**Positioning tower for a towing tank**

**Who and why**
- A ship-testing laboratory records the wash of towed hulls near the tank wall. It needs a fixed tower that lowers a camera and gauges into the water and repeats each position.
- Volume: 1 a year, built to order.

**Measuring**
- Camera axis no deeper than 200 mm at rest and at least 1.9 m at full depth
- Lifting speed 100 mm/s, with 5 kg extra at the camera's nose
- Camera at least 650 mm beyond the submerged structure, with 500 mm of adjustment along the tank
- Aim through 80° of the quarter turn between along the tank and straight at the wall
- Instrument carrier level within 10 mm end to end, with a still-water reference at both ends
- Two 55 × 30 mm laboratory labels on the moving part

**Site**
- Fresh water, 4.5 m deep; flat floor that may not be drilled
- Tower about 0.9 m from the wall; wall anchors allowed from 250 mm above water
- Nothing higher than 450 mm above water, because the towing carriage passes over
- Stands alone at 8° tilt
- Frames up to 2.7 × 1.9 × 1.6 m and bars up to 3.6 m pass the door
- Crane limit 700 kg

**People**
- Access from the wall to a deck of at least 500 × 1,150 mm, 80 mm above water
- Deck and access carry 1,500 N anywhere
- The load holds when power fails; stop controls on deck and on shore

**Interfaces**
- 24 V DC from shore, 260 W at rated running; RS-485 data and a start signal
- Camera 29 × 29 × 50 mm with a lens 28 mm across and 90 mm long
- Amplifier 110 × 224 × 60 mm, which travels with the gauges and stays dry

**Price**
- Aim: €40,000 delivered, with no tooling charge

# The design

**What the brief asks of the structure**

The hard cases are 5 kg at the camera's nose, a person at the deck's edge, and permanent immersion. Most of the tower is only a stand. The accuracy belongs in two guides and one moving beam.

**1. A four-legged lattice, not a mast**

A single mast with one slider is the obvious rival. With the beam centred on it, 5 kg at the nose acts 1.945 m away. Slider shoes 128 mm apart would then take 49 × 1.945 / 0.128 = 745 N each, and no fixed counterweight cancels a load that comes and goes. Two supports far apart avoid this, and the tower also frames the deck.

The tower is 800 × 1600 mm in plan. Its legs are 80 × 80 × 4 tube, its braces 40 × 40 × 3. Aluminium would be lighter, but the crane limit leaves room for steel, so the price aim decides: sawn S235 tube, welded, galvanised and painted. Flood and vent holes drain the tubes.

Feet under the legs would stand 720 mm apart. Two soles spread them to 1240 mm without floor anchors. Four M12 bolts per leg join the two sections.

**2. Guides held along their whole length**

Posts held only at their ends would span 2275 mm. Deflection under a point load grows with the cube of the span, so I tie each post to the tower at seven struts, 320 mm apart.

The 60 × 60 slotted profile makes this possible. Acetal shoes run in one slot of each side face, and the strut pads grip the slot beside it. A welded tower isn't straight enough for a guide, so the pads have slots in one direction and fitted shims in the other.

**3. Ropes, with the drives above water**

Screws or racks would put precise teeth under water. A 3 mm stainless rope at each post leaves motor and gearing dry. The drives lie flat: stood on the top rail, one would reach 215 + 262 = 477 mm above water, over the limit.

One motor with a cross-shaft would save a drive, but at rest the carriage's arms occupy the line between the drums. So there are two drives, synchronised over a link cable.

- **Torque:** 0.32 N m × 100 × 0.7 = 22.4 N m. At the 41.5 mm rope radius that is 540 N a rope.
- **Load:** about 51 kg, or 500 N in all. I estimate 350 N on the near rope, which needs 14.5 N m.
- **Speed:** 100 mm/s turns the drum at 23 rpm and the motor at 2300 rpm, under its 3000.
- **Brake:** 1 N m × 100 / 0.0415 m = 2400 N a rope, before friction helps.
- **Shaft:** at full depth the rope pulls 53 mm outside the inner bearing. 540 × 53 / 785 = 36 MPa in the 20 mm shaft; that bearing carries 540 × 125 / 72 = 940 N.
- **Drum:** 2015 / (π × 83) = 7.7 of the 12 turns pay out, so four stay on.

**4. A beam that may rock without jamming**

The beam is the same profile, 3200 mm long. Two short shoes on the near slider locate it lengthwise. The corner shoes float 2.5 mm, so the ropes may differ by about (2.5 − 0.3) / 79 × 1409 = 39 mm before anything binds. A tilt sensor withdraws the drive permit at 0.5°, or 12 mm between ropes.

A 5.9 kg stainless bar under the far end balances the camera pod and keeps the far rope taut. At each end a bent hook touches the still surface when the beam is home. Plates on the two arms take the labels.

The lift could crush a hand in a gap of less than 100 mm beside the tower. So the amplifier's box stays 100 mm from the side rail and the arms 110 mm, because the deck's hangers stand 7.5 mm proud of the rail.

**5. A camera pod set by hand**

Position and aim change between runs, so motors there would buy only leaks and cost. The pod hangs on an acetal T-tongue and slides 615 mm; two wing screws lock it. Its swivel turns 90°, from 85° off square to 5° past square, on the wall side. A wing screw pinches the pivot.

The pod is an 80 mm stainless tube with double O-rings at each end. The camera sits on an aluminium tray behind an acrylic nose with a glass window.

**6. The amplifier's box goes under too**

The box floor reaches 2.0 m depth, or 0.0197 MPa. The 320 × 210 × 3 mm side sees about 0.49 × 0.0197 × 210² / 3² = 47 MPa, modest beside 304's yield of about 205 MPa. Lid screws stand outside the walls, so no thread can leak inward.

Brass, stainless steel and aluminium share the water, so five magnesium anodes are fitted.

**7. A deck hung inside the frame**

Bent hangers of S700MC hook over the top rails and carry pine bearers, 145 × 40 mm, ordered as treated C24. At mid-span, 1500 × 970 / 4 / 38,667 = 9.4 MPa. Plywood panels, 22 mm thick, cover 608 × 1310 mm. The gangway hooks over the tower's rail and is anchored to the wall.

**8. Cables and stopping**

Only 24 V comes aboard. A flat umbilical sags in the water to give the pod its stroke; a flooded hose carries the amplifier's cable. The deck's stop button, in line with a second one on shore, drops both drives' power and closes both brakes. The shore's button is to latch too and to come loose, on a 5 m lead that fits the stop plug on the gangway; it isn't in the model yet.

**Making one without tooling**

- Tower tube, slotted profile, bars: sawn and drilled; tower parts then welded
- Pads, shims, splice and arm plates: laser-cut flat
- Hangers, brackets, box walls, unit hoods: laser-cut and bent, so each is a strip or an open shape
- Head blocks, sliders, clamps, tongue: milled
- Drums, shafts, housings, pod ends: turned, with mating seats cut in one chucking where possible
- Bearers sawn; panels routed; control boards etched and soldered
- Bought: motors, strain wave sets, brakes, encoders, 6004 bearings, seals, ropes, feet, switches, sensors, servo drivers, connectors

**Assembly and service**

1. Weld and coat both sections; fit the feet and bolt the sections together.
2. Shim the posts plumb.
3. Lower the finished carriage over the posts onto the lower buffers.
4. Fit the drives, wind the ropes and level the beam with the stud nuts.
5. Slide the pod onto the beam's end and fit its stop and lanyard.
6. Crane the tower in, then add deck, gangway, control units, cables and the shore's stop button.

For service, the pod slides off in its clamp and is opened on the bench.

**Check against the brief**

- Depth: met, 149 mm at rest and 2164 mm at the bottom.
- Speed with 5 kg: to be tested; the near rope's share is an estimate.
- Reach, adjustment, aim: met; the lens is 680 mm beyond the splice plates at the worst aim, the slide 615 mm, and the aim covers 85° of the quarter turn.
- Level within 10 mm: to be tested. Ropes within 2 mm would give 4.5 mm over the beam.
- Repeating a position: open. Encoders and home switches serve the height, but the pod's slide and swivel have no scale; both need one.
- Water references and labels: met, a hook at each end and two 64 × 60 mm plates, 35 mm clear above the screw.
- Height: met, 380 mm at the hose elbow with the lift fully up.
- No floor holes, wall gap, anchor height: met; the tower is set 908 mm from the wall, with anchors at 303 mm.
- Standing at 8°: to be tested; estimated limit 11°.
- Door: met, 2420 × 1680 × 1040 mm and 2195 × 1680 × 1360 mm frames, 3200 mm beam.
- Crane: to be weighed; estimate 600 kg.
- Deck size and height: met, 608 × 1310 mm and 99 mm.
- 1500 N anywhere: to be tested. The worst places are both ends of the bearer that has only two hangers. The longer overhang puts 1871 N on one hanger; with the load at its screw, 1871 × 33.5 / 167 = 376 MPa beside the keeper hole, above S355's yield. The other end reaches 364 MPa; straight over a hanger it is 301 MPa. Gangway hooks and wall brackets reach about 288 MPa. Hangers, hooks and brackets are therefore of S700MC, 5 mm thick, ordered with the mill's guarantee for 7.5 mm bends: 700 / 376 leaves a factor of 1.86 to yield at worst. A 15 mm panel's free edge would see about 21 MPa on a 150 mm strip; at 22 mm it is 21 × (15 / 22)² = 10 MPa. The gangway's board, 16.5 mm under its grooves, spans 475 mm: 1500 × 475 / 4 / 6806 = 26 MPa on such a strip. Its plywood grade must be chosen for that, or the board made thicker. All need a load test, and deck and gangway stay closed until then.
- Holding without power: met, 2400 N of brake against an estimated 350 N. Stop controls: met on deck; open on shore until the loose button and its lead join the parts list, as the plug alone would leave the shore without one.
- Supply: met at 100 mm/s. The motors give 500 × 0.1 / 0.7 = 71 W, 2 × 0.8 A steady and 0.5 A for the hose take 50 W, and the camera 3 W, which leaves 136 W for motor and driver losses. With both motors at their full 100 W only 7 W would be left, so the drivers' current must be limited to suit.
- Data and start signal: met, through one five-pin shore plug. Camera and amplifier fit: met, the 28 mm lens in a 28.5 mm bore and the 224 mm amplifier in 314 mm. Watertightness: to be tested.
- Price: not costed; suppliers' prices must be summed before release.

There are three other weak spots. At each post the slider stands 40 mm below the drive's block at rest and 15 mm at the upper buffer, and the rope winds onto an open drum; both can still crush a hand. A fixed guard must cover them on the deck's side, and until it is fitted the lift runs only with nobody on deck. The pod is set from a boat or the towing carriage, over deep water. The control units' main switches take a padlock, so that the lift can't start meanwhile; whoever sets the pod locks both at off and wears a lifejacket. The far rope keeps only an estimated 63 N under water. That stays open: its pull must be measured at full depth, and the bar under the far end made heavier if the rope goes slack.

design.py (build123d, millimetres) builds the pieces and their assembly, and ends with product, the parts list, where each made piece names the folder of its shop programs. Its other words: bodies: what moves as one, the first standing still; joins: how the copies of a body hold; joints: a tree, each at 0 in the pose drawn; holds_by: the pair that keeps a setting, or hand, or load; stops: copies that meet at the end of a range; couples: gears, screws, belts and cables; cables: drawn only; order: each copy with the way it comes from, and how far; show: about six seconds of the product at work; stands: false if it is held, hung or bolted down; mounted: what a wall, door or bench holds; part_of: the larger machine; carries: the load of its use; yearly: how many are made in a year; spec: the ratings, loads, sizes and flows of such a product; drives: what moves each axis; tools: tool points with their payload; unit: two parts of one bought reducer or screw. Part 1 of 5:

FILE: design.py
"""Positioning tower for a towing tank: a lattice tower on the tank's floor, with a beam that two rope drives lower into the water."""

import math
from functools import cache
from typing import NamedTuple

from build123d import *


# ---------------------------------------------------------------- sizes

# Tower
WATER = 4500  # depth of the tank
TOP = WATER + 215  # top of legs and rails
TOWER_W, TOWER_L = 800, 1600
LEG, LEG_WALL, LEG_R = 80, 4, 5
BRACE, BRACE_WALL, BRACE_R = 40, 3, 4
BAY = 435  # from node to node of the end faces
END_GAP, SIDE_GAP = 60, 80  # between the centre lines of two diagonals that meet on a leg
UPPER_BAYS, LOWER_BAYS, CROSS_BAYS = 5, 4, 4
SPAN_X, SPAN_Y = TOWER_W - 2 * LEG, TOWER_L - 2 * LEG
END_SLOPE = math.degrees(math.atan2(BAY - END_GAP, SPAN_X))
SIDE_SLOPE = math.degrees(math.atan2(CROSS_BAYS * BAY - SIDE_GAP, SPAN_Y))
FLOOD_D, FLOOD_FROM_END = 10, 70  # every closed tube drains at both ends, in the zinc bath and in the tank
VENT_D, VENT_FROM_END = 12, 30
SPLICE_Z, SPLICE_TO_RUNG = TOP - 2420, 70  # the tower parts here for transport
SPLICE, SPLICE_T, SPLICE_PITCH, SPLICE_HOLE, SPLICE_BORE = 160, 10, 120, 13.5, 50  # four M12
SOLE, SOLE_WALL, SOLE_R, SOLE_L, SOLE_Z, SOLE_HOLE = 100, 8, 9, 1360, 125, 25  # spreads the feet, so that the tower stands alone at 11 degrees
FOOT_SPREAD, FOOT_PLATE, FOOT_PLATE_W, FOOT_PLATE_T, FOOT_THREAD = 1240, 100, 70, 25, 24
LEG_FOOT_Z = SOLE_Z + SOLE
FOOT_PAD, FOOT_NECK_Z, FOOT_TOP = 150, 45, 160
UPPER_LEG_L, LOWER_LEG_L = TOP - SPLICE_Z - SPLICE_T, SPLICE_Z - SPLICE_T - LEG_FOOT_Z
MID_X, MID_Y = TOWER_W / 2, TOWER_L / 2
PLATE_R = 5  # corners of cut plates
CLEAT_Y, CLEAT_X, CLEAT_H, CLEAT_WINDOW = (260, 460), 45, 12, (31, 9)  # hold the drives' cables under the side rail

# Slotted profile 60 x 60, slot 8 at 30 pitch, for M6 hammer nuts
PROFILE, PROFILE_R, SLOT_AT, SLOT_W, SLOT_LIP, SLOT_ROOM, SLOT_SHOULDER, SLOT_DEEP, CORE_D = 60, 2, 15, 8.2, 2.1, 16.6, 4.6, 9, 6.8
PROFILE_VOID = [(8.5, 8.5), (8.5, 20.6), (4.6, 24.5), (4.6, 27.8)]  # an eighth of the central hollow
SLOT_GRIP = 10  # metal under the head of an M6 x 16 that goes into a hammer nut

# Beam and lift
BEAM_L, BEAM_X, BEAM_Z = 3200, -285, TOP - 260
BEAM_IN, BEAM_OUT, BEAM_TOP, BEAM_UNDER = BEAM_X + PROFILE / 2, BEAM_X - PROFILE / 2, BEAM_Z + PROFILE / 2, BEAM_Z - PROFILE / 2
BEAM_START = MID_Y - BEAM_L / 2
LIFT_UP, LIFT_DOWN = 25, 2015  # from buffer to buffer
BUFFER_D, BUFFER_H, BUFFER_X, BUFFER_Y = 15, 15, 28, 38  # from the post's axis

# Slider: x along the beam toward the middle, y up the post, z from the beam to the post
SLIDER_W, SLIDER_H, SLIDER_T = 100, 160, 18
EAR_L, EAR_H, EAR_R = 26, 24, 6.5  # takes the rope's stud
CHEEK_T, CHEEK_D, CHEEK_SCREW_Y, SHOE_Y, SHOE_Z = 16, 30, 45, 64, 17
CHEEK_X = (SLIDER_W - CHEEK_T) / 2
SHOE_L, SHOE_W, FLOAT_PAD, SHOE_H, RIB_W, PEG_D, PEG_L = 30, 24, 1.5, 10, 7.8, 10, 8  # the corner shoes float 2.5 each way along the beam, so that the ropes may be 40 out of step
GUIDE_L, GUIDE_PAD = 12, 3.7  # two short shoes in the middle of the near slider locate the beam, which rocks on them
SLIDER_SCREWS = [(-20, -SLOT_AT), (20, SLOT_AT)]
SADDLE_L, SADDLE_H, SADDLE_T = 110, 30, 6
SADDLE_SCREWS = [(-20, PROFILE / 2 - SLOT_AT), (20, PROFILE / 2 + SLOT_AT)]  # along the beam, and from its inner face

# Guide posts
POST_X, POST_Y = -205, (PROFILE / 2, TOWER_L - PROFILE / 2)
DRUM_Z = TOP - 55
POST_TOP, POST_END = DRUM_Z - 40, BEAM_Z - SLIDER_H / 2 - LIFT_DOWN - BUFFER_H
STRUT_Z = [TOP - 380 - 320 * k for k in range(7)]
SHIM_T, ADJUST = 3, 4  # each post is set plumb on the welded tower: one way in slots, the other on shims that are made to suit
PAD_L, PAD_H, PAD_T, PAD_NOSE, PAD_SLOT, PAD_SHIM_W, PAD_SCREWS = 70, 60, 6, 10, 7, 24, [(0, -18), (0, 18)]  # on the side of the post that faces the other post
STRUT_L, STRUT_OFF = -POST_X - PROFILE / 2 - 2 * ADJUST, (PROFILE - BRACE) / 2 + SHIM_T
POST_FOOT_OUT, POST_FOOT_IN, POST_FOOT_T, POST_FOOT_SCREWS = 100, 55, 10, [(-SLOT_AT, -SLOT_AT), (SLOT_AT, SLOT_AT)]
TIE, TIE_T, TIE_SCREW, TIE_END = 30, 3, (-82, 35), 20  # its screw from the post's axis
TIE_L = POST_Y[1] - POST_Y[0] - 2 * (TIE_SCREW[1] - TIE_END)
OVERRUN, SWITCH_GAP = 6, 1.5  # a limit switch trips so far before its buffer, and sees the slider's cheek across this gap
SWITCH_Z = [BEAM_Z + SLIDER_H / 2 + LIFT_UP - OVERRUN, BEAM_Z + SLIDER_H / 2, POST_END + BUFFER_H + OVERRUN]  # upper limit, home, lower limit; each can be set along its slot
SWITCH_FACE, SWITCH_W = (1, -1, 1), 18  # the post stands between the home switch and the upper limit, so that their fields stay apart
SWITCH_L = 2 * (POST_X + SLOT_AT - BEAM_IN - SLIDER_T - CHEEK_D - SWITCH_GAP)
CLIP_STRUTS, CLIP_W, CLIP_T, CLIP_OUT, CLIP_UP, CLIP_BORE = (0, 2, 4), 12, 1.2, 13, 3, 3.2  # hold the lower switch's cable, under pad screws

# Head block: z along the drum shaft away from the tower's middle, from the block's outer face; y up
HEAD_W, HEAD_CHEEK, HEAD_ABOVE, HEAD_BELOW = 80, 16, 63, 85
HEAD_PLAY, HEAD_LEAD, HEAD_SHIM_H = 1, 1, 42  # the fork takes a post of 60 +/- 0.4 against its outer cheek, and a shim to suit fills the rest
HEAD_L = PROFILE + 2 * HEAD_CHEEK
HEAD_SCREW_Y, HEAD_PCD, SLACK_AT = -70, 54, (34, -52)
OUTRIGGER_T, OUTRIGGER_WALL, OUTRIGGER_VENT = 20, 3, 55
OUTRIGGER_L = -POST_X - HEAD_W / 2 - SHIM_T - PAD_T
OUTRIGGER_PAD_W, OUTRIGGER_PAD_H, OUTRIGGER_SCREWS = 66, 100, [(12, -36), (12, 36)]
HUB_W, HUB_L, HUB_H, HUB_SCREW = 60, 70, 18, 22  # the switches' distributor on top

# Drive, along z of the head block
BEARING_BORE, BEARING_D, BEARING_W, BEARING_SPIGOT = 20, 42, 12, 4  # 6004
FIT, CENTRE_FIT = 0.05, 0.01  # off a slip fit, and off each spigot that centres the strain wave set (H7/h6)
FLANGE_FIT = 0.03  # H7/h6 on the motor flange's large spigot; the wave generator's Oldham coupling takes up the offset
BREAK = 0.5  # lead-in
NECK_D, NECK_L, NECK_BORE, NECK_PILOT = 66, 50, 34, 3
COVER_D, COVER_T, END_FLOAT = 70, 6, 0.2  # the float keeps the cover from preloading the bearings
COVER_SPIGOT = BEARING_SPIGOT - END_FLOAT
SEAL_BORE, SEAL_D, SEAL_W, SEAL_AT = 25, 40, 7, 8  # lip seal DIN 3760
COVER_SEAL_D = 37  # a second lip seal, which keeps the rope's drip from the bearings
SPLINE_D, SPLINE_W, SPLINE_PCD, SPLINE_SCREWS, SPLINE_PD = 85, 10, 75, 12, 63.5  # strain wave cup set, size 25
CUP_DEPTH, CUP_BOSS, CUP_BOSS_T, CUP_BORE, CUP_PCD, CUP_SCREWS = 21.8, 40, 5.3, 20, 30, 8
WAVE_HUB, WAVE_HUB_L, WAVE_SET_Z = 25, 5.2, 12.6
RATIO = 100
HOUSING_D, HOUSING_L, HOUSING_FLOOR, HOUSING_ROOM, HOUSING_EDGE, HOUSING_SINK, BONDED_T = 112, 72, 16, 67, 2, 6.5, 1
SHAFT_FLANGE_Z, SHAFT_FLANGE_T, SHAFT_PILOT = NECK_L + HOUSING_FLOOR + 2, 10, 4
CUP_Z = SHAFT_FLANGE_Z + SHAFT_FLANGE_T
SPLINE_Z = CUP_Z + CUP_DEPTH
FLANGE_D, FLANGE_T, FLANGE_SPIGOT, FLANGE_PCD, FLANGE_SCREWS = 102, 8, 7, 94, 6
FLANGE_RING, FLANGE_GROOVE_Z, FLANGE_GROOVE_W, FLANGE_GROOVE_D = (82, 2), 2, 3, 81.8  # O-ring, squeezed 20%
MOTOR_SEAL, MOTOR_GROOVE_W, MOTOR_GROOVE_DEEP = (44, 2), 3, 1.5  # O-ring under the motor's face, squeezed 25%
MOTOR_Z = NECK_L + HOUSING_L + FLANGE_T
MOTOR, MOTOR_PITCH, MOTOR_PILOT, MOTOR_SHAFT, MOTOR_FLAT, MOTOR_TURN = 57, 47.14, 38.1, 8, 3.5, 45  # NEMA 23, set on its corner
MOTOR_FRONT, MOTOR_STACK, MOTOR_REAR, MOTOR_NOSE, MOTOR_TAIL = 5, 43, 18, 30, 66
MOTOR_L = MOTOR_FRONT + MOTOR_STACK + MOTOR_REAR
BRAKE_D, BRAKE_L, BRAKE_PCD, BRAKE_FLANGE, BRAKE_DISC = 56, 32, 48, 3, 5
ENCODER_PLATE_T, ENCODER_D, ENCODER_L, ENCODER_EARS, ENCODER_EAR_T = 3, 26, 14, 36, 3
DRUM_D, DRUM_L, DRUM_DISC, DRUM_DISC_T, DRUM_RIM, DRUM_RIM_T, DRUM_GAP = 80, 56, 130, 10, 98, 4, 2  # the rim keeps a slack rope on (EN 14492-1); plain barrel, the turns lie side by side
DRUM_DISH = [(104, 3), (68, 5)]  # steps in the disc: diameter, depth
DRUM_FACE = -HEAD_L - COVER_T - DRUM_GAP - DRUM_L
DRUM_SEAT = DRUM_FACE + DRUM_DISH[1][1]
SHAFT_END = DRUM_SEAT + 1
KEY_W, KEY_L, KEY_DEEP, KEY_HUB, KEY_Z = 6, 32, 3.5, 2.8, -124  # DIN 6885 A
WASHER_D, WASHER_T = 36, 6
ROPE_D, ROPE_TURNS = 3, 12
ROPE_R = (DRUM_D + ROPE_D) / 2
FERRULE, FERRULE_R, FERRULE_SEAT, KEYHOLE_R, KEYHOLE_D, KEYHOLE_W = 8, 42.5, 2, 53, 9, 4  # the rope's ferrule passes a keyhole in the disc and drops into a seat
ROPE_Y = -(DRUM_FACE + DRUM_DISC_T + (ROPE_TURNS - 0.5) * ROPE_D) - HEAD_L / 2  # from the post's axis, where the rope leaves a full drum
STUD_THREAD, STUD_SHANK = 50, 30

# What the beam carries
ARM_Y, ARM_L = (MID_Y - 400, MID_Y + 400), 205  # ends 110 from the side rail, so that the lift can't crush a hand
ARM_PLATE_X, ARM_PLATE_L, ARM_PLATE_T, ARM_PLATE_UP = (-144, -238), 64, 5, 10  # one on the near face of each arm
UPRIGHT_T, UPRIGHT_SCREWS = 10, [(-SLOT_AT, -SLOT_AT), (SLOT_AT, SLOT_AT)]
BLOCK_H, BLOCK_SCREW = 55, (18, 30)
PROBE_D, PROBE_L, PROBE_X = 8, 130, -125
WEIGHT_L, WEIGHT_H, WEIGHT_T, WEIGHT_SCREW, WEIGHT_Y = 90, 65, 10, (25, 12), (MID_Y - 590, MID_Y + 590)
COUNTER_L, COUNTER_W, COUNTER_T, COUNTER_Y, COUNTER_SCREW = 600, 50, 25, MID_Y + 1280, 250  # under the far end: balances the pod, so that the far rope stays taut under water
MOUNT_OUT, MOUNT_IN, MOUNT_L, MOUNT_T, MOUNT_SCREW, SENSOR_X, SENSOR_D, SENSOR_H = 75, 23, 100, 12, 35, -52, 32, 34
MARKER_X, MARKER_Y = -228, (BEAM_START + 115, BEAM_START + BEAM_L - 115)
MARKER_FOOT_D, MARKER_FOOT_W, MARKER_FOOT_H, MARKER_SCREW = 48, 44, 26, 14
MARKER_STUD, MARKER_STEM, MARKER_STEM_L, MARKER_HEAD, MARKER_HEAD_L, MARKER_TIP = 18, 20, 77, 42, 48, 28
HOOK_D, HOOK_OUT, HOOK_R, HOOK_THREAD, HOOK_NUT, HOOK_DOWN = 8, 42, 12, 10, 4, 5
HOOK_UP = WATER - BEAM_Z - SLOT_AT + HOOK_DOWN
ANODE_L, ANODE_W, ANODE_T, ANODE_SCREW = 150, 30, 25, 50  # magnesium, which wastes in place of the aluminium that lies against brass and stainless steel
ANODE_Y, ANODE_Z = (BEAM_START + 230, MID_Y, COUNTER_Y + 80), (STRUT_Z[-1] + STRUT_Z[-2]) / 2  # along the beam, and on each post

# Instrument box
BOX_X, BOX_W, BOX_L, BOX_H, BOX_T = -197, 170, 320, 210, 3  # its rim stays 100 from the side rail
BEARER_W, BEARER_T, BEARER_Y, BOX_SCREW_X = 40, 20, 180, 62
BOX_FLOOR_T, BOX_LAND = 4, 5
BEARER_L = BOX_X + BOX_W / 2 + BOX_LAND - BEAM_OUT
RIM_OUT, RIM_IN, RIM_T, GASKET_T, GASKET_SET, LID_T = 12, 8, 8, 2, 1.6, 4
BOX_Z = BEAM_TOP + BEARER_T + BOX_FLOOR_T
LID_Z = BOX_Z + BOX_H + RIM_T + GASKET_SET
LID_EDGE = 6
LID_SCREWS = [(s * (BOX_W / 2 + LID_EDGE), k * (BOX_L / 2 + LID_EDGE) / 2) for s in (-1, 1) for k in range(-2, 3)] + [(s * 30, t * (BOX_L / 2 + LID_EDGE)) for s in (-1, 1) for t in (-1, 1)]
HOSE_D, ELBOW_AT, ELBOW_D, ELBOW_RISE, ELBOW_R, ELBOW_BEND, ELBOW_TURN, ELBOW_SOCKET = 35, (38, 20), 46, 48, 50, 115, -95, 25
HOSE_CABLE, ELBOW_GLAND_H, ELBOW_FLOOD = 8, 15, 6  # the hose floods and sinks; the elbow seals on the cable inside it
HOSE_CLIP_W, HOSE_CLIP_T, HOSE_CLIP_OUT, HOSE_CLIP_UP = 15, 2, 28, 20
HOSE_BRACKET_X, HOSE_BRACKET_L, HOSE_BRACKET_SCREW, HOSE_CLIP_DOWN, HOSE_SLOPE = -203, 50, 18, 25, 35  # under the near arm
LID_GLANDS, GLAND_CABLE = [(-38, 20), (-38, 90)], 5
SEAL_WASHER_T, SEAL_WASHER_SET = 1.5, 1.2  # under each gland and the elbow, squeezed 20%
LOOP_D, LOOP_GLANDS = 20, [(-35, 120), (35, 70)]  # a spare conduit, looped back into the far wall: across, up
AMP_W, AMP_L, AMP_H, AMP_STUD = 110, 180, 60, 102
TILT, TILT_Y, TILT_STUD, LUG_T = (50, 30, 20), -135, 35, 3

# Pod: z along its axis from the swivel, y up
POD_Y, POD_AIM, POD_SWING = BEAM_START + 35, -40, 45
POD_PLATE_W, POD_PLATE_FRONT, POD_PLATE_BACK, POD_PLATE_T, POD_SLIT, POD_PINCH = 68, 42, 130, 16, 4, 32
POD_SCREWS = [(-SLOT_AT, y) for y in (76, 120)]  # wing screws
SLOT_BAR_W, SLOT_BAR_T, SLOT_BAR_END = 12, 4, 8  # lies in the outer slot and locks the slide
RETAINER_D, RETAINER_T, RETAINER_ROOM = 9, 0.5, 9  # keeps a wing screw in the plate when it has left the bar
GLIDE_START, GLIDE_T = BEAM_START - POD_Y, 3
GLIDE_L = POD_PLATE_BACK - GLIDE_START
TONGUE_W, TONGUE_H, TONGUE_NECK, TONGUE_PLAY, TONGUE_SCREW_Y = 12, 6, 7.9, 0.2, (-24, 32, 76, 120)  # carries and guides the slide in the inner slot
LANYARD_Y, LANYARD_ON_PLATE, LANYARD_EYE = BEAM_START + 450, 100, (6, 7, 22, 4)  # thread, its length, ring, wire
POD_SLIDE = POST_Y[0] - SLIDER_W / 2 - POD_Y - POD_PLATE_BACK
PIN_D, PIN_HEAD, PIN_HEAD_T, PIN_RECESS, PIN_SCREW = 36, 46, 4, (48, 5), 10
STOP_PIN, STOP_PIN_L, STOP_PIN_SEAT, STOP_PIN_R, STOP_SLOT, STOP_SLOT_DEEP = 8, 20, 16, 26, 9, 5
STOP_ARC = POD_SWING - math.degrees((STOP_SLOT - STOP_PIN) / 2 / STOP_PIN_R)
CLAMP_L, CLAMP_BORE, CLAMP_W, CLAMP_GAP, CLAMP_EAR, CLAMP_H, CLAMP_FLAT, CLAMP_R, CLAMP_FILLET = 40, 82, 130, 1, 12, 55, 68, 48, 6.5
CLAMP_SCREWS = [(s * 58, t * 10) for s in (-1, 1) for t in (-1, 1)]
LINER_L, CLOCK_SCREW_L = 16, 10  # between two liners, a screw enters a dimple in the barrel and so keeps the camera upright
POD_Z = BEAM_UNDER - GLIDE_T - POD_PLATE_T - CLAMP_H
POD_D, POD_ID, POD_SEAT, BARREL_START, BARREL_L, CAP_T = 80, 70, 72, -55, 245, 10
POD_SPIGOT, POD_LOCK, POD_LOCK_D, POD_GROOVES, POD_GROOVE_W, POD_GROOVE_D, POD_RING = 29, (2.5, 4.4), 68, (15, 22), 4, 67.2, (67, 3)  # O-rings squeezed 20%
POD_MOUTH, POD_MOUTH_L, POD_LEAD = 74, 10, 3  # the O-rings pass the lock screws' holes untouched, and a cone leads them into the seat
DIMPLE_D, DIMPLE_POINT = 4.2, 1.3  # seat of an M4 set screw, and how far its point lies under the screw's tip
FRONT_COLLAR, FRONT_D, FRONT_L, FRONT_BORE, FRONT_THREAD, FRONT_PITCH, FRONT_THREAD_L, FRONT_RELIEF = 25, 64, 85, 46, 58, 1.5, 15, (55.5, 4)
RING_L, RING_THREAD_L, RING_PLAY = 35, 15, 0.4
NOSE_FLANGE, NOSE_FLANGE_T, NOSE_D, NOSE_STRAIGHT, NOSE_TIP, NOSE_L, NOSE_SPIGOT, NOSE_BORE, NOSE_BORE_L = 55, 6, 52, 62, 34, 92, 12, 28.5, 70  # the bore steadies the camera's lens
NOSE_LEAD, NOSE_GROOVE_D, NOSE_RING, WINDOW_D, WINDOW_T, WINDOW_HOLE = 2, 41.2, (41, 3), 24, 4, 18
POD_BANDS, BAND_CORD = (152, 166, 180), 4
CAMERA, CAMERA_L, CAMERA_Z, LENS_D, LENS_L = 29, 50, 195, 28, 90
TRAY_W, TRAY_H, TRAY_L, TRAY_STEP, TRAY_T, TRAY_FOOT_W, TRAY_FOOT_T, TRAY_R = 16, 12, 270, 180, 5, 42, 6, 5  # the lens sags 0.3
TRAY_SCREW, CAMERA_SCREWS, LEAK_Z = (16, -(CAMERA + TRAY_H) / 2), (205, 235), 20
TRAY_START = BARREL_START + POD_SPIGOT
LEAK_L, LEAK_W, LEAK_T = 30, 20, 6  # the probe hangs under the tray, where water gathers first
PENETRATOR, PENETRATOR_STEM, PENETRATOR_RING, PENETRATOR_GROOVE = (44, 34, 16), 47, (20, 2.5), (3.4, 2)  # a low head, so that the umbilical bends clear of the wing screws; O-ring under it, squeezed 20%
RIBBON_D, RIBBON_LINES = 7, 5

# Deck
STRAP_W, STRAP_T, STRAP_PLAY, STRAP_LIP, STRAP_FOOT, STRAP_SCREW = 45, 5, 2.5, 78, 100, 78.5
STRAP_R = 7.5  # inside each bend, also of the gangway's hooks and brackets
KEEPER_DOWN = LEG + 6  # a screw that passes clear under the coated rail, so that a step on one corner can't lift the deck
TIMBER_W, TIMBER_H = 45, 40
PLANK_W = 145  # the bearers, of treated C24: 1500 N at mid-span or on a corner bends them to 9.4 MPa
PLANK_ROWS = [s * (PLANK_W - TIMBER_W) / 2 for s in (-1, 1)]
DECK_Z, DECK_X, DECK_START, DECK_SEAM, DECK_END, SEAM_GAP = TOP - 138, 96, 95, 480, 1405, 3
NEAR_PANEL_T, FAR_PANEL_T = 22, 22
DECK_W, DECK_BEARER_L = TOWER_W - 2 * DECK_X, TOWER_L - 2 * DECK_START
STRAP_Y = (335, 1305)  # clear of the arms' way
NEAR_SCREW_Y, FAR_SCREW_Y, BATTEN_SCREW = (170, 440), (530, 930, 1340), 110
PILOT_D, WOOD_HOLE, WOOD_SINK = 2.8, 4.5, 8
LAMP_AT, LAMP_D, LAMP_H, LAMP_SHANK, LAMP_SHANK_L = (325, 680), 24, 40, 16, 32
JUNCTION_AT, JUNCTION = (138, 650), (70, 100, 40)
DECK_CLIP_AT, DECK_CLIP_TURN = (148, 515), 160  # holds the hose's end, bolted through the bearer
STATION_AT, STATION = (582, 1175), (90, 150, 65)
WELL_D, WELL_FLOOR, WELL_IN, WELL_PILOT = 9, 4, 9, 16.5  # boxes are screwed down through wells in two corners

# Gangway: x toward the wall, z = 0 under its bearers
GANG_X, GANG_Y, GANG_Z, GANG_SLOPE = TOWER_W + 16, 388, TOP - 36, 3
GANG_L, GANG_W, GANG_T = 880, 765, 18
GANG_SCREW_X, GANG_BATTEN_SCREW, GANG_BRACKET_SCREWS = (80, 440, 800), 170, (25, 55)
TREAD_W, TREAD_DEEP, TREAD_PITCH, TREADS, CROSS_TREADS = 6, 1.5, 40, 17, 20  # chequered, with a plain band at each end
GANG_EYE_IN, GANG_EYE, GANG_EYE_PILOT = 30, (8, 50, 36, 8), 5.5  # lifting eyes: thread, its length, ring, wire
HORN_X, HORN_Z, HORN_L, HORN_W, HORN_H, HORN_T, HORN_FOOT, HORN_SCREW = 590, 27, 100, 12, 18, 7, 40, 11  # a cleat for a line, on the near edge
BRACKET_T, BRACKET_FOOT, HOOK_LIP, WALL_RISE, WALL_GAP, WALL_HOLE = STRAP_T, 70, 36, 100, 11, 11
SHORE_X, SHORE_Y, RIBBON_PLUG, RIBBON_PLUG_AT = GANG_L - 8, (468, 350, 120), (66, 44, 16), (842, 34)  # where the cables from shore plug in
SHORE_HOODS = (26, 20, 17)  # supply, data and stop: three sizes
STRIP_AT, STRIP, STRIP_PITCH, STRIP_TURN = (640, 470), (150, 60, 38), 42, -15

# Deck units: x from the front to the rear, z = 0 under the floor
UNIT_L, UNIT_W, UNIT_H, UNIT_T, UNIT_KNEE, UNIT_RUN = 280, 155, 220, 2, 110, 80
UNIT_IN = UNIT_W - 2 * UNIT_T
UNIT_AT = [(468, 262, DECK_Z + NEAR_PANEL_T, 96), (431, 1240, DECK_Z + FAR_PANEL_T, -90)]
UNIT_FOOT_H, UNIT_FOOT_SEAT = 10, 2.8
BAR, BAR_FOOT, BAR_HOOD = 12, 55, 25
BAR_X = UNIT_L / 2 - UNIT_T - BAR / 2
BARS = [(-BAR_X, UNIT_T + BAR / 2), (BAR_X, UNIT_T + BAR / 2), (BAR_X, UNIT_H - 14), (-5, UNIT_H - UNIT_T - BAR / 2)]
FAN, FAN_T, FAN_PITCH, FAN_BORE, FAN_Z = 80, 25, 71.5, 76, 59
GRILLE, GRILLE_SLOT, GRILLE_PITCH, GRILLE_SLOTS, GRILLE_SLOT_L = 90, 4, 9, 7, 72
SOCKETS = {"motor": (-18, 122), "link": (18, 122), "encoder": (-18, 152), "stop": (18, 152), "switches": (-18, 182), "trigger": (18, 182), "supply": (52, 167)}  # on the rear: across, up
CONNECTORS = {  # panel part, cable part and M12 coding; no two of them mate
    "motor": ("Power socket", "Power plug", "L, 5 pins, 63 V, 16 A"),
    "link": ("Link socket", "Link plug", "B, 5 pins, 60 V, 4 A"),
    "encoder": ("Socket", "Plug", "A, 8 pins, 30 V, 2 A"),
    "stop": ("Stop socket", "Stop plug", "D, 4 pins, 60 V, 4 A"),
    "switches": ("Hub socket", "Hub plug", "A, 12 pins, 30 V, 1.5 A"),
    "trigger": ("Data socket", "Data plug", "A, 5 pins, 60 V, 4 A"),
    "supply": ("Feed socket", "Feed plug", "T, 4 poles, male on the panel and female on the lead, 63 V, 12 A"),
}
HANDLE_X, HANDLE_W, HANDLE_H, MAIN_SWITCH = -35, 80, 28, (85, -40)
KEYPAD, KEYPAD_AT, RESET_AT, KNOB_AT, READY_AT = (88, 50), (10, -8), (18, 52), (-20, 52), (-48, 70)  # on the slope: up it, and across from the middle
BOARD_L, BOARD_W, BOARD_T, BOARD_X, BOARD_EDGE, STANDOFF_H = 140, 120, 1.6, -48, 5, 10
BOARD_HOLES = [(s * (BOARD_L / 2 - BOARD_EDGE), t * (BOARD_W / 2 - BOARD_EDGE)) for s in (-1, 1) for t in (-1, 1)]
BOARD_PLUGS = {"supply": (58, 36), "driver power": (58, 16), "brake": (60, -2), "fan": (60, -14), "driver": (60, -32), "stop": (34, 50), "switches": (8, -50), "link": (-18, -50),
               "trigger": (34, -50), "keypad": (-60, -26), "reset": (-60, -6), "knob": (-60, 12), "lamp": (-60, 30)}
DRIVER, DRIVER_X, DRIVER_SCREW = (70, 118, 34), 65, 50
INLET_SLOT, INLET_PITCH, INLETS = (80, 5), 12, 9  # under the board

# Threads and their holes
PITCH = {3: 0.5, 4: 0.7, 5: 0.8, 6: 1, 8: 1.25, 12: 1.75, 16: 1.5, 24: 3}
CORE = {3: 2.5, 4: 3.3, 5: 4.2, 6: 5, 8: 6.8, 12: 10.2, 16: 14.5, 24: 21}
CLEAR = {3: 3.4, 4: 4.5, 5: 5.5, 6: 6.6, 8: 9}
COUNTERBORE = {3: 6.5, 5: 9.5, 6: 11}
CAP_HEAD = {3: (5.5, 2.5), 4: (7, 3), 5: (8.5, 4), 6: (10, 5), 8: (13, 6)}  # ISO 4762: head, key
BUTTON_HEAD = {3: (5.7, 1.65, 2), 4: (7.6, 2.2, 2.5)}  # ISO 7380: head, height, key
BOLT_HEAD = {10: 6.4, 12: 7.5}  # ISO 4017
NUT = {4: (7, 3.2), 5: (8, 4.7), 6: (10, 5.2), 8: (13, 6.8), 10: (16, 8.4), 12: (18, 10.8), 24: (36, 21.5)}  # ISO 4032: flats, height
FLANGED = {6: (14.2, 1.1), 8: (17.9, 1.2)}  # DIN 6921 and 6923: flange, its edge
WING = {5: (26, 13, 11, 6.5, 2.5), 6: (33, 17, 13, 8, 3)}  # DIN 316: span, height, boss, its height, wing
HAMMER_W, HAMMER_L, HAMMER_T, HAMMER_BEVEL, HAMMER_NECK = 7.8, 16, 4.2, 1.8, 1.6
SPRUNG_W, SPRUNG_L, SPRUNG_T, SPRUNG_BEVEL, SPRUNG_END, BALL_D, BALL_AT = 12, 16, 5.5, 2, 5.5, 4, 7  # slot nut with a sprung ball

# ---------------------------------------------------------------- sketches and features

X, Y, Z = Vector(1, 0, 0), Vector(0, 1, 0), Vector(0, 0, 1)
UP, DOWN = (Align.CENTER, Align.CENTER, Align.MIN), (Align.CENTER, Align.CENTER, Align.MAX)


def on(origin, z=Z, x=None):
    """A place at origin, with its own z and x along these."""
    return Plane(origin, x_dir=x, z_dir=z).location


def ring(diameter, count, start=0):
    return [(diameter / 2 * math.cos(a), diameter / 2 * math.sin(a)) for a in (math.radians(start + 360 * k / count) for k in range(count))]


def square(pitch):
    return [(s * pitch / 2, t * pitch / 2) for s in (-1, 1) for t in (-1, 1)]


def level(points, z):
    return [(x, y, z) for x, y in points]


class Drilling(NamedTuple):
    """One hole: a flat one is a counterbore, a sink a 90 degree countersink, a pointed one ends in the drill's cone."""
    at: tuple
    along: tuple
    d: float
    depth: float
    through: bool = False
    tap: float = 0
    thread: float = 0
    sink: float = 0
    flat: bool = False
    ream: bool = False
    pointed: bool = False


def through(points, along, d, depth, sink=0):
    return [Drilling(tuple(p), tuple(along), d, depth, True, sink=sink) for p in points]


def blind(points, along, d, depth, **more):
    return [Drilling(tuple(p), tuple(along), d, depth, **more) for p in points]


def tapped(points, along, size, thread):
    return [Drilling(tuple(p), tuple(along), CORE[size], thread + 2 * PITCH[size], tap=size, thread=thread) for p in points]


def tapped_through(points, along, size, depth):
    return [Drilling(tuple(p), tuple(along), CORE[size], depth, True, size, depth) for p in points]


def counterbored(points, along, size, depth, grip):
    return through(points, along, CLEAR[size], depth) + blind(points, along, COUNTERBORE[size], depth - grip, flat=True)


def drill(holes):
    """Cuts the holes into the part that is being built."""
    for kind in dict.fromkeys(h[1:] for h in holes):
        alike = [h for h in holes if h[1:] == kind]
        h = alike[0]
        with Locations(*[on(k.at, -Vector(k.along)) for k in alike]):
            point = 0.3 * h.d * h.pointed
            Cylinder(h.d / 2, h.depth - point, align=DOWN, mode=Mode.SUBTRACT)
            if point:
                with Locations((0, 0, -h.depth)):
                    Cone(0.05, h.d / 2, point, align=UP, mode=Mode.SUBTRACT)
            if h.tap:
                Cylinder(h.tap / 2, h.thread, align=DOWN, mode=Mode.SUBTRACT)
            if h.sink:
                Cone(h.d / 2, h.sink / 2, (h.sink - h.d) / 2, align=DOWN, mode=Mode.SUBTRACT)


def half_section(*points):
    """Radius and height of each corner of a turned piece."""
    with BuildSketch(Plane.XZ) as section:
        with BuildLine():
            Polyline(*points, close=True)
        make_face()
    return section.sketch


def groove(root, z, width):
    """Section of a groove from z upward, open to the outside."""
    return half_section((root / 2, z), (root / 2 + 10, z), (root / 2 + 10, z + width), (root / 2, z + width))


def tube_section(w, h, wall, r, plane=Plane.XY):
    with BuildSketch(plane) as section:
        RectangleRounded(w, h, r)
        RectangleRounded(w - 2 * wall, h - 2 * wall, r - wall, mode=Mode.SUBTRACT)
    return section.sketch


def angle_section(w, h, wall, plane=Plane.XY):
    with BuildSketch(plane) as section:
        Rectangle(w, wall, align=Align.MIN)
        Rectangle(wall, h, align=Align.MIN)
    return section.sketch


def strip_section(path, t, r=None):
    """A strip t thick in the XZ plane, bent at each corner of its middle line to an inside radius of r, or else of t."""
    r = r or t
    points = [Vector(p) for p in path]
    ways = [(b - a).normalized() for a, b in zip(points, points[1:])]
    lefts = [Z.cross(w) for w in ways]
    shifts = [lefts[0], *((a + b) / (1 + a.dot(b)) for a, b in zip(lefts, lefts[1:])), lefts[-1]]
    sides = {s: [p + k * (s * t / 2) for p, k in zip(points, shifts)] for s in (1, -1)}
    with BuildSketch(Plane.XZ) as section:
        with BuildLine():
            Polyline(*sides[1], *sides[-1][::-1], close=True)
        make_face()
        for k, (a, b) in enumerate(zip(ways, ways[1:]), 1):
            for s in sides:
                fillet(section.vertices().sort_by_distance(sides[s][k])[0], r if s * a.cross(b).Z > 0 else r + t)
    return section.sketch


def quarters(points):
    """The points, and their turns by 90, 180 and 270 degrees."""
    return [p for turn in (lambda u, v: (u, v), lambda u, v: (-v, u), lambda u, v: (-u, -v), lambda u, v: (v, -u)) for p in (turn(*q) for q in points)]


SLOT_HALF = [(SLOT_W / 2, 0), (SLOT_W / 2, SLOT_LIP), (SLOT_ROOM / 2, SLOT_LIP), (SLOT_ROOM / 2, SLOT_SHOULDER), (SLOT_ROOM / 2 - SLOT_DEEP + SLOT_SHOULDER, SLOT_DEEP)]
PROFILE_SIDE = [(at + s * u, PROFILE / 2 - deep) for at in (SLOT_AT, -SLOT_AT) for s in (1, -1) for u, deep in SLOT_HALF[::s]]
PROFILE_OUTLINE = quarters([(PROFILE / 2, PROFILE / 2), *PROFILE_SIDE])
PROFILE_HOLLOW = quarters(PROFILE_VOID + [(-u, v) for u, v in PROFILE_VOID[:0:-1]])
CORES = square(2 * SLOT_AT)


@cache
def profile_section():
    with BuildSketch() as section:
        Polygon(*PROFILE_OUTLINE, align=None)
        fillet([v for v in section.vertices() if min(abs(v.X), abs(v.Y)) > PROFILE / 2 - 0.1], PROFILE_R)
        Polygon(*PROFILE_HOLLOW, align=None, mode=Mode.SUBTRACT)
        with Locations(*CORES):
            Circle(CORE_D / 2, mode=Mode.SUBTRACT)
    return section.sketch


def thread(male, d, pitch, start, end):
    return {"male": male, "d": d, "pitch": pitch, "from": list(start), "to": list(end)}


# ---------------------------------------------------------------- tower

def slanted(span, slope):
    return span / math.cos(math.radians(slope))


def flood_holes(length):
    return through([(s * (length / 2 - FLOOD_FROM_END), BRACE / 2, 0) for s in (-1, 1)], -Y, FLOOD_D, BRACE)


CLEAT_ROWS = [*CLEAT_Y, *(TOWER_L - y for y in CLEAT_Y)]
END_RAIL_HOLES = through([(VENT_FROM_END - SPAN_X / 2, LEG / 2, 0)], -Y, VENT_D, LEG_WALL) + through([(SPAN_X / 2 - VENT_FROM_END, 0, -LEG / 2)], Z, VENT_D, LEG_WALL)
SIDE_RAIL_HOLES = (through([(s * (SPAN_Y / 2 - VENT_FROM_END), LEG / 2, 0) for s in (-1, 1)], -Y, VENT_D, LEG_WALL)
                   + tapped_through([(y - MID_Y, LEG / 2, LEG / 2 - CLEAT_X) for y in CLEAT_ROWS], -Y, 4, LEG_WALL))


def leg(length):
    """Open at both ends, so that it floods."""
    with BuildPart() as part:
        extrude(tube_section(LEG, LEG, LEG_WALL, LEG_R), length)
    return part.part


def rail(length, holes):
    with BuildPart() as part:
        extrude(tube_section(LEG, LEG, LEG_WALL, LEG_R, Plane.YZ), length / 2, both=True)
        drill(holes)
    return part.part


def brace(span, slope=0):
    """Both ends are mitred to lie on the legs."""
    length = slanted(span, slope)
    with BuildPart() as part:
        extrude(tube_section(BRACE, BRACE, BRACE_WALL, BRACE_R, Plane.YZ), length / 2 + BRACE, both=True)
        for s in (-1, 1):
            split(bisect_by=Plane((s * length / 2, 0, 0), z_dir=X.rotate(Axis.Z, -slope) * s), keep=Keep.BOTTOM)
        drill(flood_holes(length))
    return part.part


@cache
def make_upper_leg():
    return leg(UPPER_LEG_L)


@cache
def make_lower_leg():
    return leg(LOWER_LEG_L)


@cache
def make_end_rail():
    return rail(SPAN_X, END_RAIL_HOLES)


@cache
def make_side_rail():
    return rail(SPAN_Y, SIDE_RAIL_HOLES)


@cache
def make_end_diagonal():
    return brace(SPAN_X, END_SLOPE)


@cache
def make_side_diagonal():
    return brace(SPAN_Y, SIDE_SLOPE)


@cache
def make_end_rung():
    return brace(SPAN_X)


@cache
def make_side_rung():
    return brace(SPAN_Y)


@cache
def make_strut():
    return brace(STRUT_L)


@cache
def make_splice_plate():
    with BuildPart() as part:
        with BuildSketch():
            RectangleRounded(SPLICE, SPLICE, 2 * PLATE_R)
            Circle(SPLICE_BORE / 2, mode=Mode.SUBTRACT)
            with Locations(*square(SPLICE_PITCH)):
                Circle(SPLICE_HOLE / 2, mode=Mode.SUBTRACT)
        extrude(amount=SPLICE_T)
    return part.part


SOLE_HOLES = (through([(s * (SPAN_X + LEG) / 2, 0, SOLE / 2) for s in (-1, 1)], -Z, SOLE_HOLE, SOLE_WALL)
              + through([(s * FOOT_SPREAD / 2, 0, -SOLE / 2) for s in (-1, 1)], Z, SOLE_HOLE, SOLE_WALL))


@cache
def make_sole():
    """Lies under two legs, which flood through it; the feet's spindles rise into its ends."""
    with BuildPart() as part:
        extrude(tube_section(SOLE, SOLE, SOLE_WALL, SOLE_R, Plane.YZ), SOLE_L / 2, both=True)
        drill(SOLE_HOLES)
    return part.part


FOOT_PLATE_HOLES = tapped_through([(0, 0, FOOT_PLATE_T)], -Z, FOOT_THREAD, FOOT_PLATE_T)


@cache
def make_foot_plate():
    with BuildPart() as part:
        Box(FOOT_PLATE, FOOT_PLATE_W, FOOT_PLATE_T, align=UP)
        drill(FOOT_PLATE_HOLES)
    return part.part


@cache
def make_strut_pad():
    """Lapped on the strut's side; its slots are open toward the post."""
    with BuildPart() as part:
        with BuildSketch():
            with Locations((PAD_L / 2 - PAD_NOSE, 0)):
                RectangleRounded(PAD_L, PAD_H, PLATE_R)
            with Locations(*PAD_SCREWS), Locations((-PAD_NOSE, 0)):
                SlotCenterToCenter(2 * (PAD_NOSE + ADJUST), PAD_SLOT, mode=Mode.SUBTRACT)
        extrude(amount=PAD_T)
    return part.part


OUTRIGGER_HOLES = through([(OUTRIGGER_VENT, OUTRIGGER_T / 2, 0)], -Y, FLOOD_D, OUTRIGGER_T) + through([(OUTRIGGER_L - VENT_FROM_END, 0, -LEG / 2)], Z, FLOOD_D, OUTRIGGER_WALL)


@cache
def make_outrigger():
    with BuildPart() as part:
        extrude(tube_section(OUTRIGGER_T, LEG, OUTRIGGER_WALL, OUTRIGGER_WALL + 1, Plane.YZ), OUTRIGGER_L)
        drill(OUTRIGGER_HOLES)
    return part.part


@cache
def make_outrigger_pad():
    with BuildPart() as part:
        with BuildSketch():
            RectangleRounded(OUTRIGGER_PAD_W, OUTRIGGER_PAD_H, PLATE_R)
            with Locations(*OUTRIGGER_SCREWS):
                SlotCenterToCenter(2 * ADJUST, CLEAR[8], mode=Mode.SUBTRACT)
        extrude(amount=PAD_T)
    return part.part


def holed_plate(w, h, t, holes, d):
    with BuildPart() as part:
        with BuildSketch():
            RectangleRounded(w, h, PLATE_R)
            with Locations(*holes):
                Circle(d / 2, mode=Mode.SUBTRACT)
        extrude(amount=t)
    return part.part


@cache
def make_pad_shim():
    return holed_plate(PAD_SHIM_W, PAD_H, SHIM_T, PAD_SCREWS, CLEAR[6])


@cache
def make_outrigger_shim():
    return holed_plate(OUTRIGGER_PAD_W, OUTRIGGER_PAD_H, SHIM_T, OUTRIGGER_SCREWS, CLEAR[8])


# ---------------------------------------------------------------- guides

END_TAPS = tapped(level(CORES, 0), Z, 8, 18)


def profile(length, holes=()):
    with BuildPart() as part:
        extrude(profile_section(), length, Z)
        drill(holes)
    return part.part


@cache
def make_guide_post():
    return profile(POST_TOP - POST_END, END_TAPS)


POST_FOOT_HOLES = tapped_through([(-BUFFER_X, BUFFER_Y, POST_FOOT_T)], -Z, 4, POST_FOOT_T) + tapped_through([(*TIE_SCREW, POST_FOOT_T)], -Z, 6, POST_FOOT_T)


@cache
def make_post_foot():
    with BuildPart() as part:
        with BuildSketch():
            with Locations((PROFILE / 2, -PROFILE / 2)):
                RectangleRounded(POST_FOOT_OUT + PROFILE / 2, POST_FOOT_IN + PROFILE / 2, PLATE_R, align=(Align.MAX, Align.MIN))
            with Locations(*POST_FOOT_SCREWS):
                Circle(CLEAR[8] / 2, mode=Mode.SUBTRACT)
        extrude(amount=POST_FOOT_T)
        drill(POST_FOOT_HOLES)
    return part.part


TIE_HOLES = through([(TIE / 2, 0, z) for z in (TIE_END, TIE_L - TIE_END)], Y, CLEAR[6], TIE_T)


@cache
def make_bottom_tie():
    with BuildPart() as part:
        extrude(angle_section(TIE, TIE, TIE_T), TIE_L)
        drill(TIE_HOLES)
    return part.part


# ---------------------------------------------------------------- drives

HEAD_RING = ring(HEAD_PCD, 4, 45)
HEAD_SCREWS = [(s * SLOT_AT, HEAD_SCREW_Y) for s in (-1, 1)]
HEAD_OUTER_HOLES = tapped(level(HEAD_RING, 0), -Z, 5, 12) + counterbored(level(HEAD_SCREWS, 0), -Z, 6, HEAD_CHEEK, SLOT_GRIP)
HEAD_INNER_HOLES = tapped(level(HEAD_RING + [(s * SLACK_AT[0], SLACK_AT[1]) for s in (-1, 1)], -HEAD_L), Z, 5, 12) + counterbored(level(HEAD_SCREWS, -HEAD_L), Z, 6, HEAD_CHEEK, SLOT_GRIP)
HEAD_UNDER_HOLES = tapped([(s * BUFFER_X, -HEAD_BELOW, -HEAD_L / 2 - BUFFER_Y) for s in (-1, 1)], Y, 4, 12)
HEAD_SIDE_HOLES = through([(HEAD_W / 2, TOP - OUTRIGGER_PAD_H / 2 + v - DRUM_Z, -HEAD_CHEEK - OUTRIGGER_PAD_W / 2 - u) for u, v in OUTRIGGER_SCREWS], -X, CLEAR[8], HEAD_W)
HEAD_TOP_HOLES = tapped([(0, HEAD_ABOVE, -HEAD_L / 2 + s * HUB_SCREW) for s in (-1, 1)], -Y, 4, 10)


@cache
def make_head_block():
    """Sits astride the post and holds both drum bearings in one bore. It is the same for both sides."""
    with BuildPart() as part:
        with BuildSketch():
            with Locations((0, -HEAD_BELOW)):
                Rectangle(HEAD_W, HEAD_ABOVE + HEAD_BELOW, align=(Align.CENTER, Align.MIN))
            Circle(BEARING_D / 2, mode=Mode.SUBTRACT)
        extrude(amount=-HEAD_L)
        chamfer(part.edges().filter_by(GeomType.CIRCLE), BREAK)
        with Locations((0, POST_TOP - DRUM_Z, -(HEAD_L + HEAD_PLAY) / 2)):
            Box(HEAD_W, HEAD_BELOW, PROFILE + HEAD_PLAY, align=(Align.CENTER, Align.MAX, Align.CENTER), mode=Mode.SUBTRACT)
        chamfer(part.edges().filter_by(Axis.X).group_by(Axis.Y)[0].sort_by(Axis.Z)[1:3], HEAD_LEAD)
        drill(HEAD_OUTER_HOLES + HEAD_INNER_HOLES + HEAD_UNDER_HOLES + HEAD_SIDE_HOLES + HEAD_TOP_HOLES)
    return part.part


@cache
def make_head_shim():
    return holed_plate(PROFILE, HEAD_SHIM_H, HEAD_PLAY, [(x, DRUM_Z + y - POST_TOP + HEAD_SHIM_H / 2) for x, y in HEAD_SCREWS], CLEAR[6])


def steps(*lands, edge=BREAK):
    """Outside of a turned piece from lands (diameter, from, to) in rising order; each outer corner is chamfered."""
    points = []
    for k, (d, low, high) in enumerate(lands):
        r = d / 2
        points += [(r - edge, low), (r, low + edge)] if k == 0 or lands[k - 1][0] < d - 2 * edge else [(r, low)]
        points += [(r, high - edge), (r - edge, high)] if k == len(lands) - 1 or lands[k + 1][0] < d - 2 * edge else [(r, high)]
    return points


def bores(*lands, edge=BREAK):
    """The same for the inside, with a lead-in at each mouth."""
    return [(-r, z) for r, z in steps(*[(-d, low, high) for d, low, high in lands], edge=edge)]


def turned(outside, inside=None):
    return half_section(*outside, *(inside or [(0, outside[0][1]), (0, outside[-1][1])])[::-1])


NECK = steps((BEARING_D - CENTRE_FIT, -BEARING_SPIGOT, 0), (NECK_D, 0, NECK_L), (SEAL_D - CENTRE_FIT, NECK_L, NECK_L + NECK_PILOT)), bores((NECK_BORE, -BEARING_SPIGOT, NECK_L + NECK_PILOT))
NECK_HOLES = through(level(HEAD_RING, NECK_L), -Z, CLEAR[5], NECK_L)


@cache
def make_gear_neck():
    with BuildPart() as part:
        revolve(turned(*NECK), Axis.Z)
        drill(NECK_HOLES)
    return part.part


SPLINE_RING, FLANGE_HOLE_RING = ring(SPLINE_PCD, SPLINE_SCREWS), ring(FLANGE_PCD, FLANGE_SCREWS, 15)
HOUSING = steps((HOUSING_D, 0, HOUSING_L), edge=HOUSING_EDGE), bores((SEAL_D, 0, HOUSING_FLOOR), (HOUSING_ROOM, HOUSING_FLOOR, SPLINE_Z - NECK_L), (SPLINE_D, SPLINE_Z - NECK_L, HOUSING_L))
HOUSING_BACK_HOLES = through(level(HEAD_RING, 0), Z, CLEAR[5], HOUSING_FLOOR)
HOUSING_HOLES = (blind(level(HEAD_RING, HOUSING_FLOOR), -Z, COUNTERBORE[5], HOUSING_SINK, flat=True) + tapped(level(SPLINE_RING, SPLINE_Z - NECK_L), -Z, 4, 11)
                 + tapped(level(FLANGE_HOLE_RING, HOUSING_L), -Z, 4, 14))


@cache
def make_gear_housing():
    with BuildPart() as part:
        revolve(turned(*HOUSING), Axis.Z)
        drill(HOUSING_BACK_HOLES + HOUSING_HOLES)
    return part.part


MOTOR_RING = ring(MOTOR_PITCH * math.sqrt(2), 4, MOTOR_TURN + 45)
FLANGE = steps((SPLINE_D - FLANGE_FIT, -FLANGE_SPIGOT, 0), (FLANGE_D, 0, FLANGE_T)), bores((MOTOR_PILOT + CENTRE_FIT, -FLANGE_SPIGOT, FLANGE_T))  # NEMA 23 pilot
FLANGE_GROOVE = (FLANGE_GROOVE_D, FLANGE_GROOVE_Z - FLANGE_SPIGOT, FLANGE_GROOVE_W)
FLANGE_HOLES = through(level(FLANGE_HOLE_RING, FLANGE_T), -Z, CLEAR[4], FLANGE_T) + tapped(level(MOTOR_RING, FLANGE_T), -Z, 5, 9)  # blind, so that no grease gets out
MOTOR_GROOVE_R = (sum(MOTOR_SEAL) + MOTOR_GROOVE_W) / 2


@cache
def make_motor_flange():
    with BuildPart() as part:
        revolve(turned(*FLANGE), Axis.Z)
        revolve(groove(*FLANGE_GROOVE), Axis.Z, mode=Mode.SUBTRACT)
        with BuildSketch(Plane.XY.offset(FLANGE_T)):
            Circle(MOTOR_GROOVE_R)
            Circle(MOTOR_GROOVE_R - MOTOR_GROOVE_W, mode=Mode.SUBTRACT)
        extrude(amount=-MOTOR_GROOVE_DEEP, mode=Mode.SUBTRACT)
        drill(FLANGE_HOLES)
    return part.part

COVER = steps((BEARING_D - FIT, -COVER_SPIGOT, 0), (COVER_D, 0, COVER_T)), bores((NECK_BORE, -COVER_SPIGOT, COVER_T - SEAL_W), (COVER_SEAL_D, COVER_T - SEAL_W, COVER_T))
COVER_HOLES = through(level(HEAD_RING, COVER_T), -Z, CLEAR[5], COVER_T, sink=11.2)


@cache
def make_bearing_cover():
    with BuildPart() as part:
        revolve(turned(*COVER), Axis.Z)
        drill(COVER_HOLES)
    return part.part


INNER_BEARING_Z, OUTER_BEARING_Z = BEARING_SPIGOT - HEAD_L, -BEARING_SPIGOT - BEARING_W
SHAFT = steps((BEARING_BORE - FIT, SHAFT_END, INNER_BEARING_Z - 3), (BEARING_BORE, INNER_BEARING_Z - 1, -BEARING_SPIGOT), (SEAL_BORE, -BEARING_SPIGOT, SHAFT_FLANGE_Z),
              (CUP_BOSS, SHAFT_FLANGE_Z, CUP_Z), (CUP_BORE - CENTRE_FIT, CUP_Z, CUP_Z + SHAFT_PILOT))
CUP_RING = ring(CUP_PCD, CUP_SCREWS)
SHAFT_HOLES = tapped_through(level(CUP_RING, CUP_Z), -Z, 4, SHAFT_FLANGE_T)
SHAFT_END_HOLE = tapped([(0, 0, SHAFT_END)], Z, 8, 16)


@cache
def make_drum_shaft():
    with BuildPart() as part:
        revolve(turned(SHAFT), Axis.Z)
        with BuildSketch(Plane((BEARING_BORE / 2 - KEY_DEEP, 0, KEY_Z), Z, X)):
            SlotOverall(KEY_L, KEY_W)
        extrude(amount=KEY_W, mode=Mode.SUBTRACT)
        drill(SHAFT_HOLES + SHAFT_END_HOLE)
    return part.part


def sleeve(outside, bore, length):
    return steps((outside, 0, length), edge=0.3), bores((bore, 0, length), edge=0.3)


BEARING_SPACER = sleeve(SEAL_BORE, BEARING_BORE + 0.1, OUTER_BEARING_Z - INNER_BEARING_Z - BEARING_W)
DRUM_SPACER = sleeve(SEAL_BORE, BEARING_BORE + 0.1, BEARING_SPIGOT + COVER_T + DRUM_GAP)
END_WASHER = sleeve(WASHER_D, CLEAR[8], WASHER_T)


@cache
def make_bearing_spacer():
    with BuildPart() as part:
        revolve(turned(*BEARING_SPACER), Axis.Z)
    return part.part


@cache
def make_drum_spacer():
    with BuildPart() as part:
        revolve(turned(*DRUM_SPACER), Axis.Z)
    return part.part


@cache
def make_end_washer():
    with BuildPart() as part:
        revolve(turned(*END_WASHER), Axis.Z)
    return part.part


DRUM = (steps((DRUM_DISC, 0, DRUM_DISC_T), (DRUM_RIM, DRUM_DISC_T, DRUM_L)),
        bores((DRUM_DISH[0][0], 0, DRUM_DISH[0][1]), (DRUM_DISH[1][0], DRUM_DISH[0][1], DRUM_DISH[1][1]), (BEARING_BORE, DRUM_DISH[1][1], DRUM_L)))
DRUM_BARREL = (DRUM_D, DRUM_DISC_T, DRUM_L - DRUM_DISC_T - DRUM_RIM_T)
FERRULE_AT = (0, FERRULE_R, DRUM_DISH[0][1] + FERRULE_SEAT)


@cache
def make_drum():
    with BuildPart() as part:
        revolve(turned(*DRUM), Axis.Z)
        revolve(groove(*DRUM_BARREL), Axis.Z, mode=Mode.SUBTRACT)
        Box(BEARING_BORE / 2 + KEY_HUB, KEY_W, DRUM_L, align=(Align.MIN, Align.CENTER, Align.MIN), mode=Mode.SUBTRACT)
        with BuildSketch():
            with Locations((0, (FERRULE_R + KEYHOLE_R) / 2)):
                SlotCenterToCenter(KEYHOLE_R - FERRULE_R, KEYHOLE_W, rotation=90)
            with Locations((0, KEYHOLE_R)):
                Circle(KEYHOLE_D / 2)
        extrude(amount=DRUM_DISC_T, mode=Mode.SUBTRACT)
        with Locations(FERRULE_AT):
            Cylinder(KEYHOLE_D / 2, FERRULE_SEAT, align=DOWN, mode=Mode.SUBTRACT)
    return part.part


BRAKE_RING, ENCODER_RING = ring(BRAKE_PCD, 3, 90), ring(ENCODER_EARS, 2)
ENCODER_PLATE_HOLES = tapped_through(level(ENCODER_RING, ENCODER_PLATE_T), -Z, 3, ENCODER_PLATE_T)


@cache
def make_encoder_plate():
    with BuildPart() as part:
        with BuildSketch():
            RectangleRounded(MOTOR + 3, MOTOR + 3, 2 * PLATE_R)
            Circle(MOTOR_SHAFT / 2 + 2, mode=Mode.SUBTRACT)
            with Locations(*BRAKE_RING):
                Circle(CLEAR[3] / 2, mode=Mode.SUBTRACT)
        extrude(amount=ENCODER_PLATE_T)
        drill(ENCODER_PLATE_HOLES)
    return part.part


# ---------------------------------------------------------------- carriage

@cache
def make_beam():
    return profile(BEAM_L)


@cache
def make_arm():
    return profile(ARM_L, END_TAPS)


@cache
def make_arm_plate():
    return holed_plate(ARM_PLATE_L, PROFILE, ARM_PLATE_T, [(0, -ARM_PLATE_UP)], CLEAR[6])


HOSE_BRACKET_HOLES = through([(HOSE_BRACKET_SCREW, 0, s * SLOT_AT) for s in (-1, 1)], Y, CLEAR[6], SADDLE_T) + through([(0, HOSE_CLIP_DOWN, SLOT_AT)], X, CLEAR[6], SADDLE_T)


@cache
def make_hose_bracket():
    """Of the same angle as the saddles."""
    with BuildPart() as part:
        extrude(angle_section(SADDLE_H, PROFILE, SADDLE_T), HOSE_BRACKET_L / 2, both=True)
        drill(HOSE_BRACKET_HOLES)
    return part.part


CHEEK_SCREWS = [(s * CHEEK_X, t * CHEEK_SCREW_Y) for s in (-1, 1) for t in (1, -1)]
ROPE_OFF_BEAM = POST_X - ROPE_R - BEAM_IN
SLIDER_HOLES = through(level(CHEEK_SCREWS, SLIDER_T), -Z, CLEAR[6], SLIDER_T) + counterbored(level(SLIDER_SCREWS, SLIDER_T), -Z, 6, SLIDER_T, SLOT_GRIP)
EAR_HOLE = through([(ROPE_Y, EAR_H / 2, ROPE_OFF_BEAM)], -Y, CLEAR[6], EAR_H)


def slider_outline():
    with BuildSketch() as outline:
        RectangleRounded(SLIDER_W, SLIDER_H, PLATE_R)
        Rectangle(SLIDER_W / 2 + EAR_L, EAR_H, align=(Align.MIN, Align.CENTER))
        fillet([v for v in outline.vertices() if abs(v.Y) < EAR_H and abs(v.X - SLIDER_W / 2) < 0.1], EAR_R)
    return outline.sketch


@cache
def make_slider_plate():
    with BuildPart() as part:
        extrude(slider_outline(), SLIDER_T)
        drill(SLIDER_HOLES + EAR_HOLE)
    return part.part


CHEEK_TAPS = tapped([(0, t * CHEEK_SCREW_Y, 0) for t in (-1, 1)], Z, 6, 19)
CHEEK_PEG_HOLES = blind([(CHEEK_T / 2, t * SHOE_Y, SHOE_Z) for t in (-1, 0, 1)], -X, PEG_D, CHEEK_T, through=True, ream=True)


@cache
def make_slider_cheek():
    with BuildPart() as part:
        Box(CHEEK_T, SLIDER_H, CHEEK_D, align=UP)
        drill(CHEEK_TAPS + CHEEK_PEG_HOLES)
    return part.part


PEG_TIGHT = PEG_D + 0.09


def shoe(length, pad):
    """The rib runs in the post's slot and the pad on its face; the peg is pressed into the cheek, and the post keeps it from creeping out."""
    with BuildPart() as part:
        Box(length, SHOE_W, pad, align=UP)
        Box(length, RIB_W, SHOE_H, align=UP)
        Cylinder(PEG_TIGHT / 2, PEG_L, align=DOWN)
    return part.part


@cache
def make_guide_shoe():
    return shoe(GUIDE_L, GUIDE_PAD)


@cache
def make_float_shoe():
    return shoe(SHOE_L, FLOAT_PAD)


SADDLE_HOLES = (through([(out, 0, along) for along, out in SADDLE_SCREWS], Y, CLEAR[6], SADDLE_T)
                + through([(0, CHEEK_SCREW_Y - PROFILE / 2, s * CHEEK_X) for s in (-1, 1)], X, CLEAR[6], SADDLE_T))
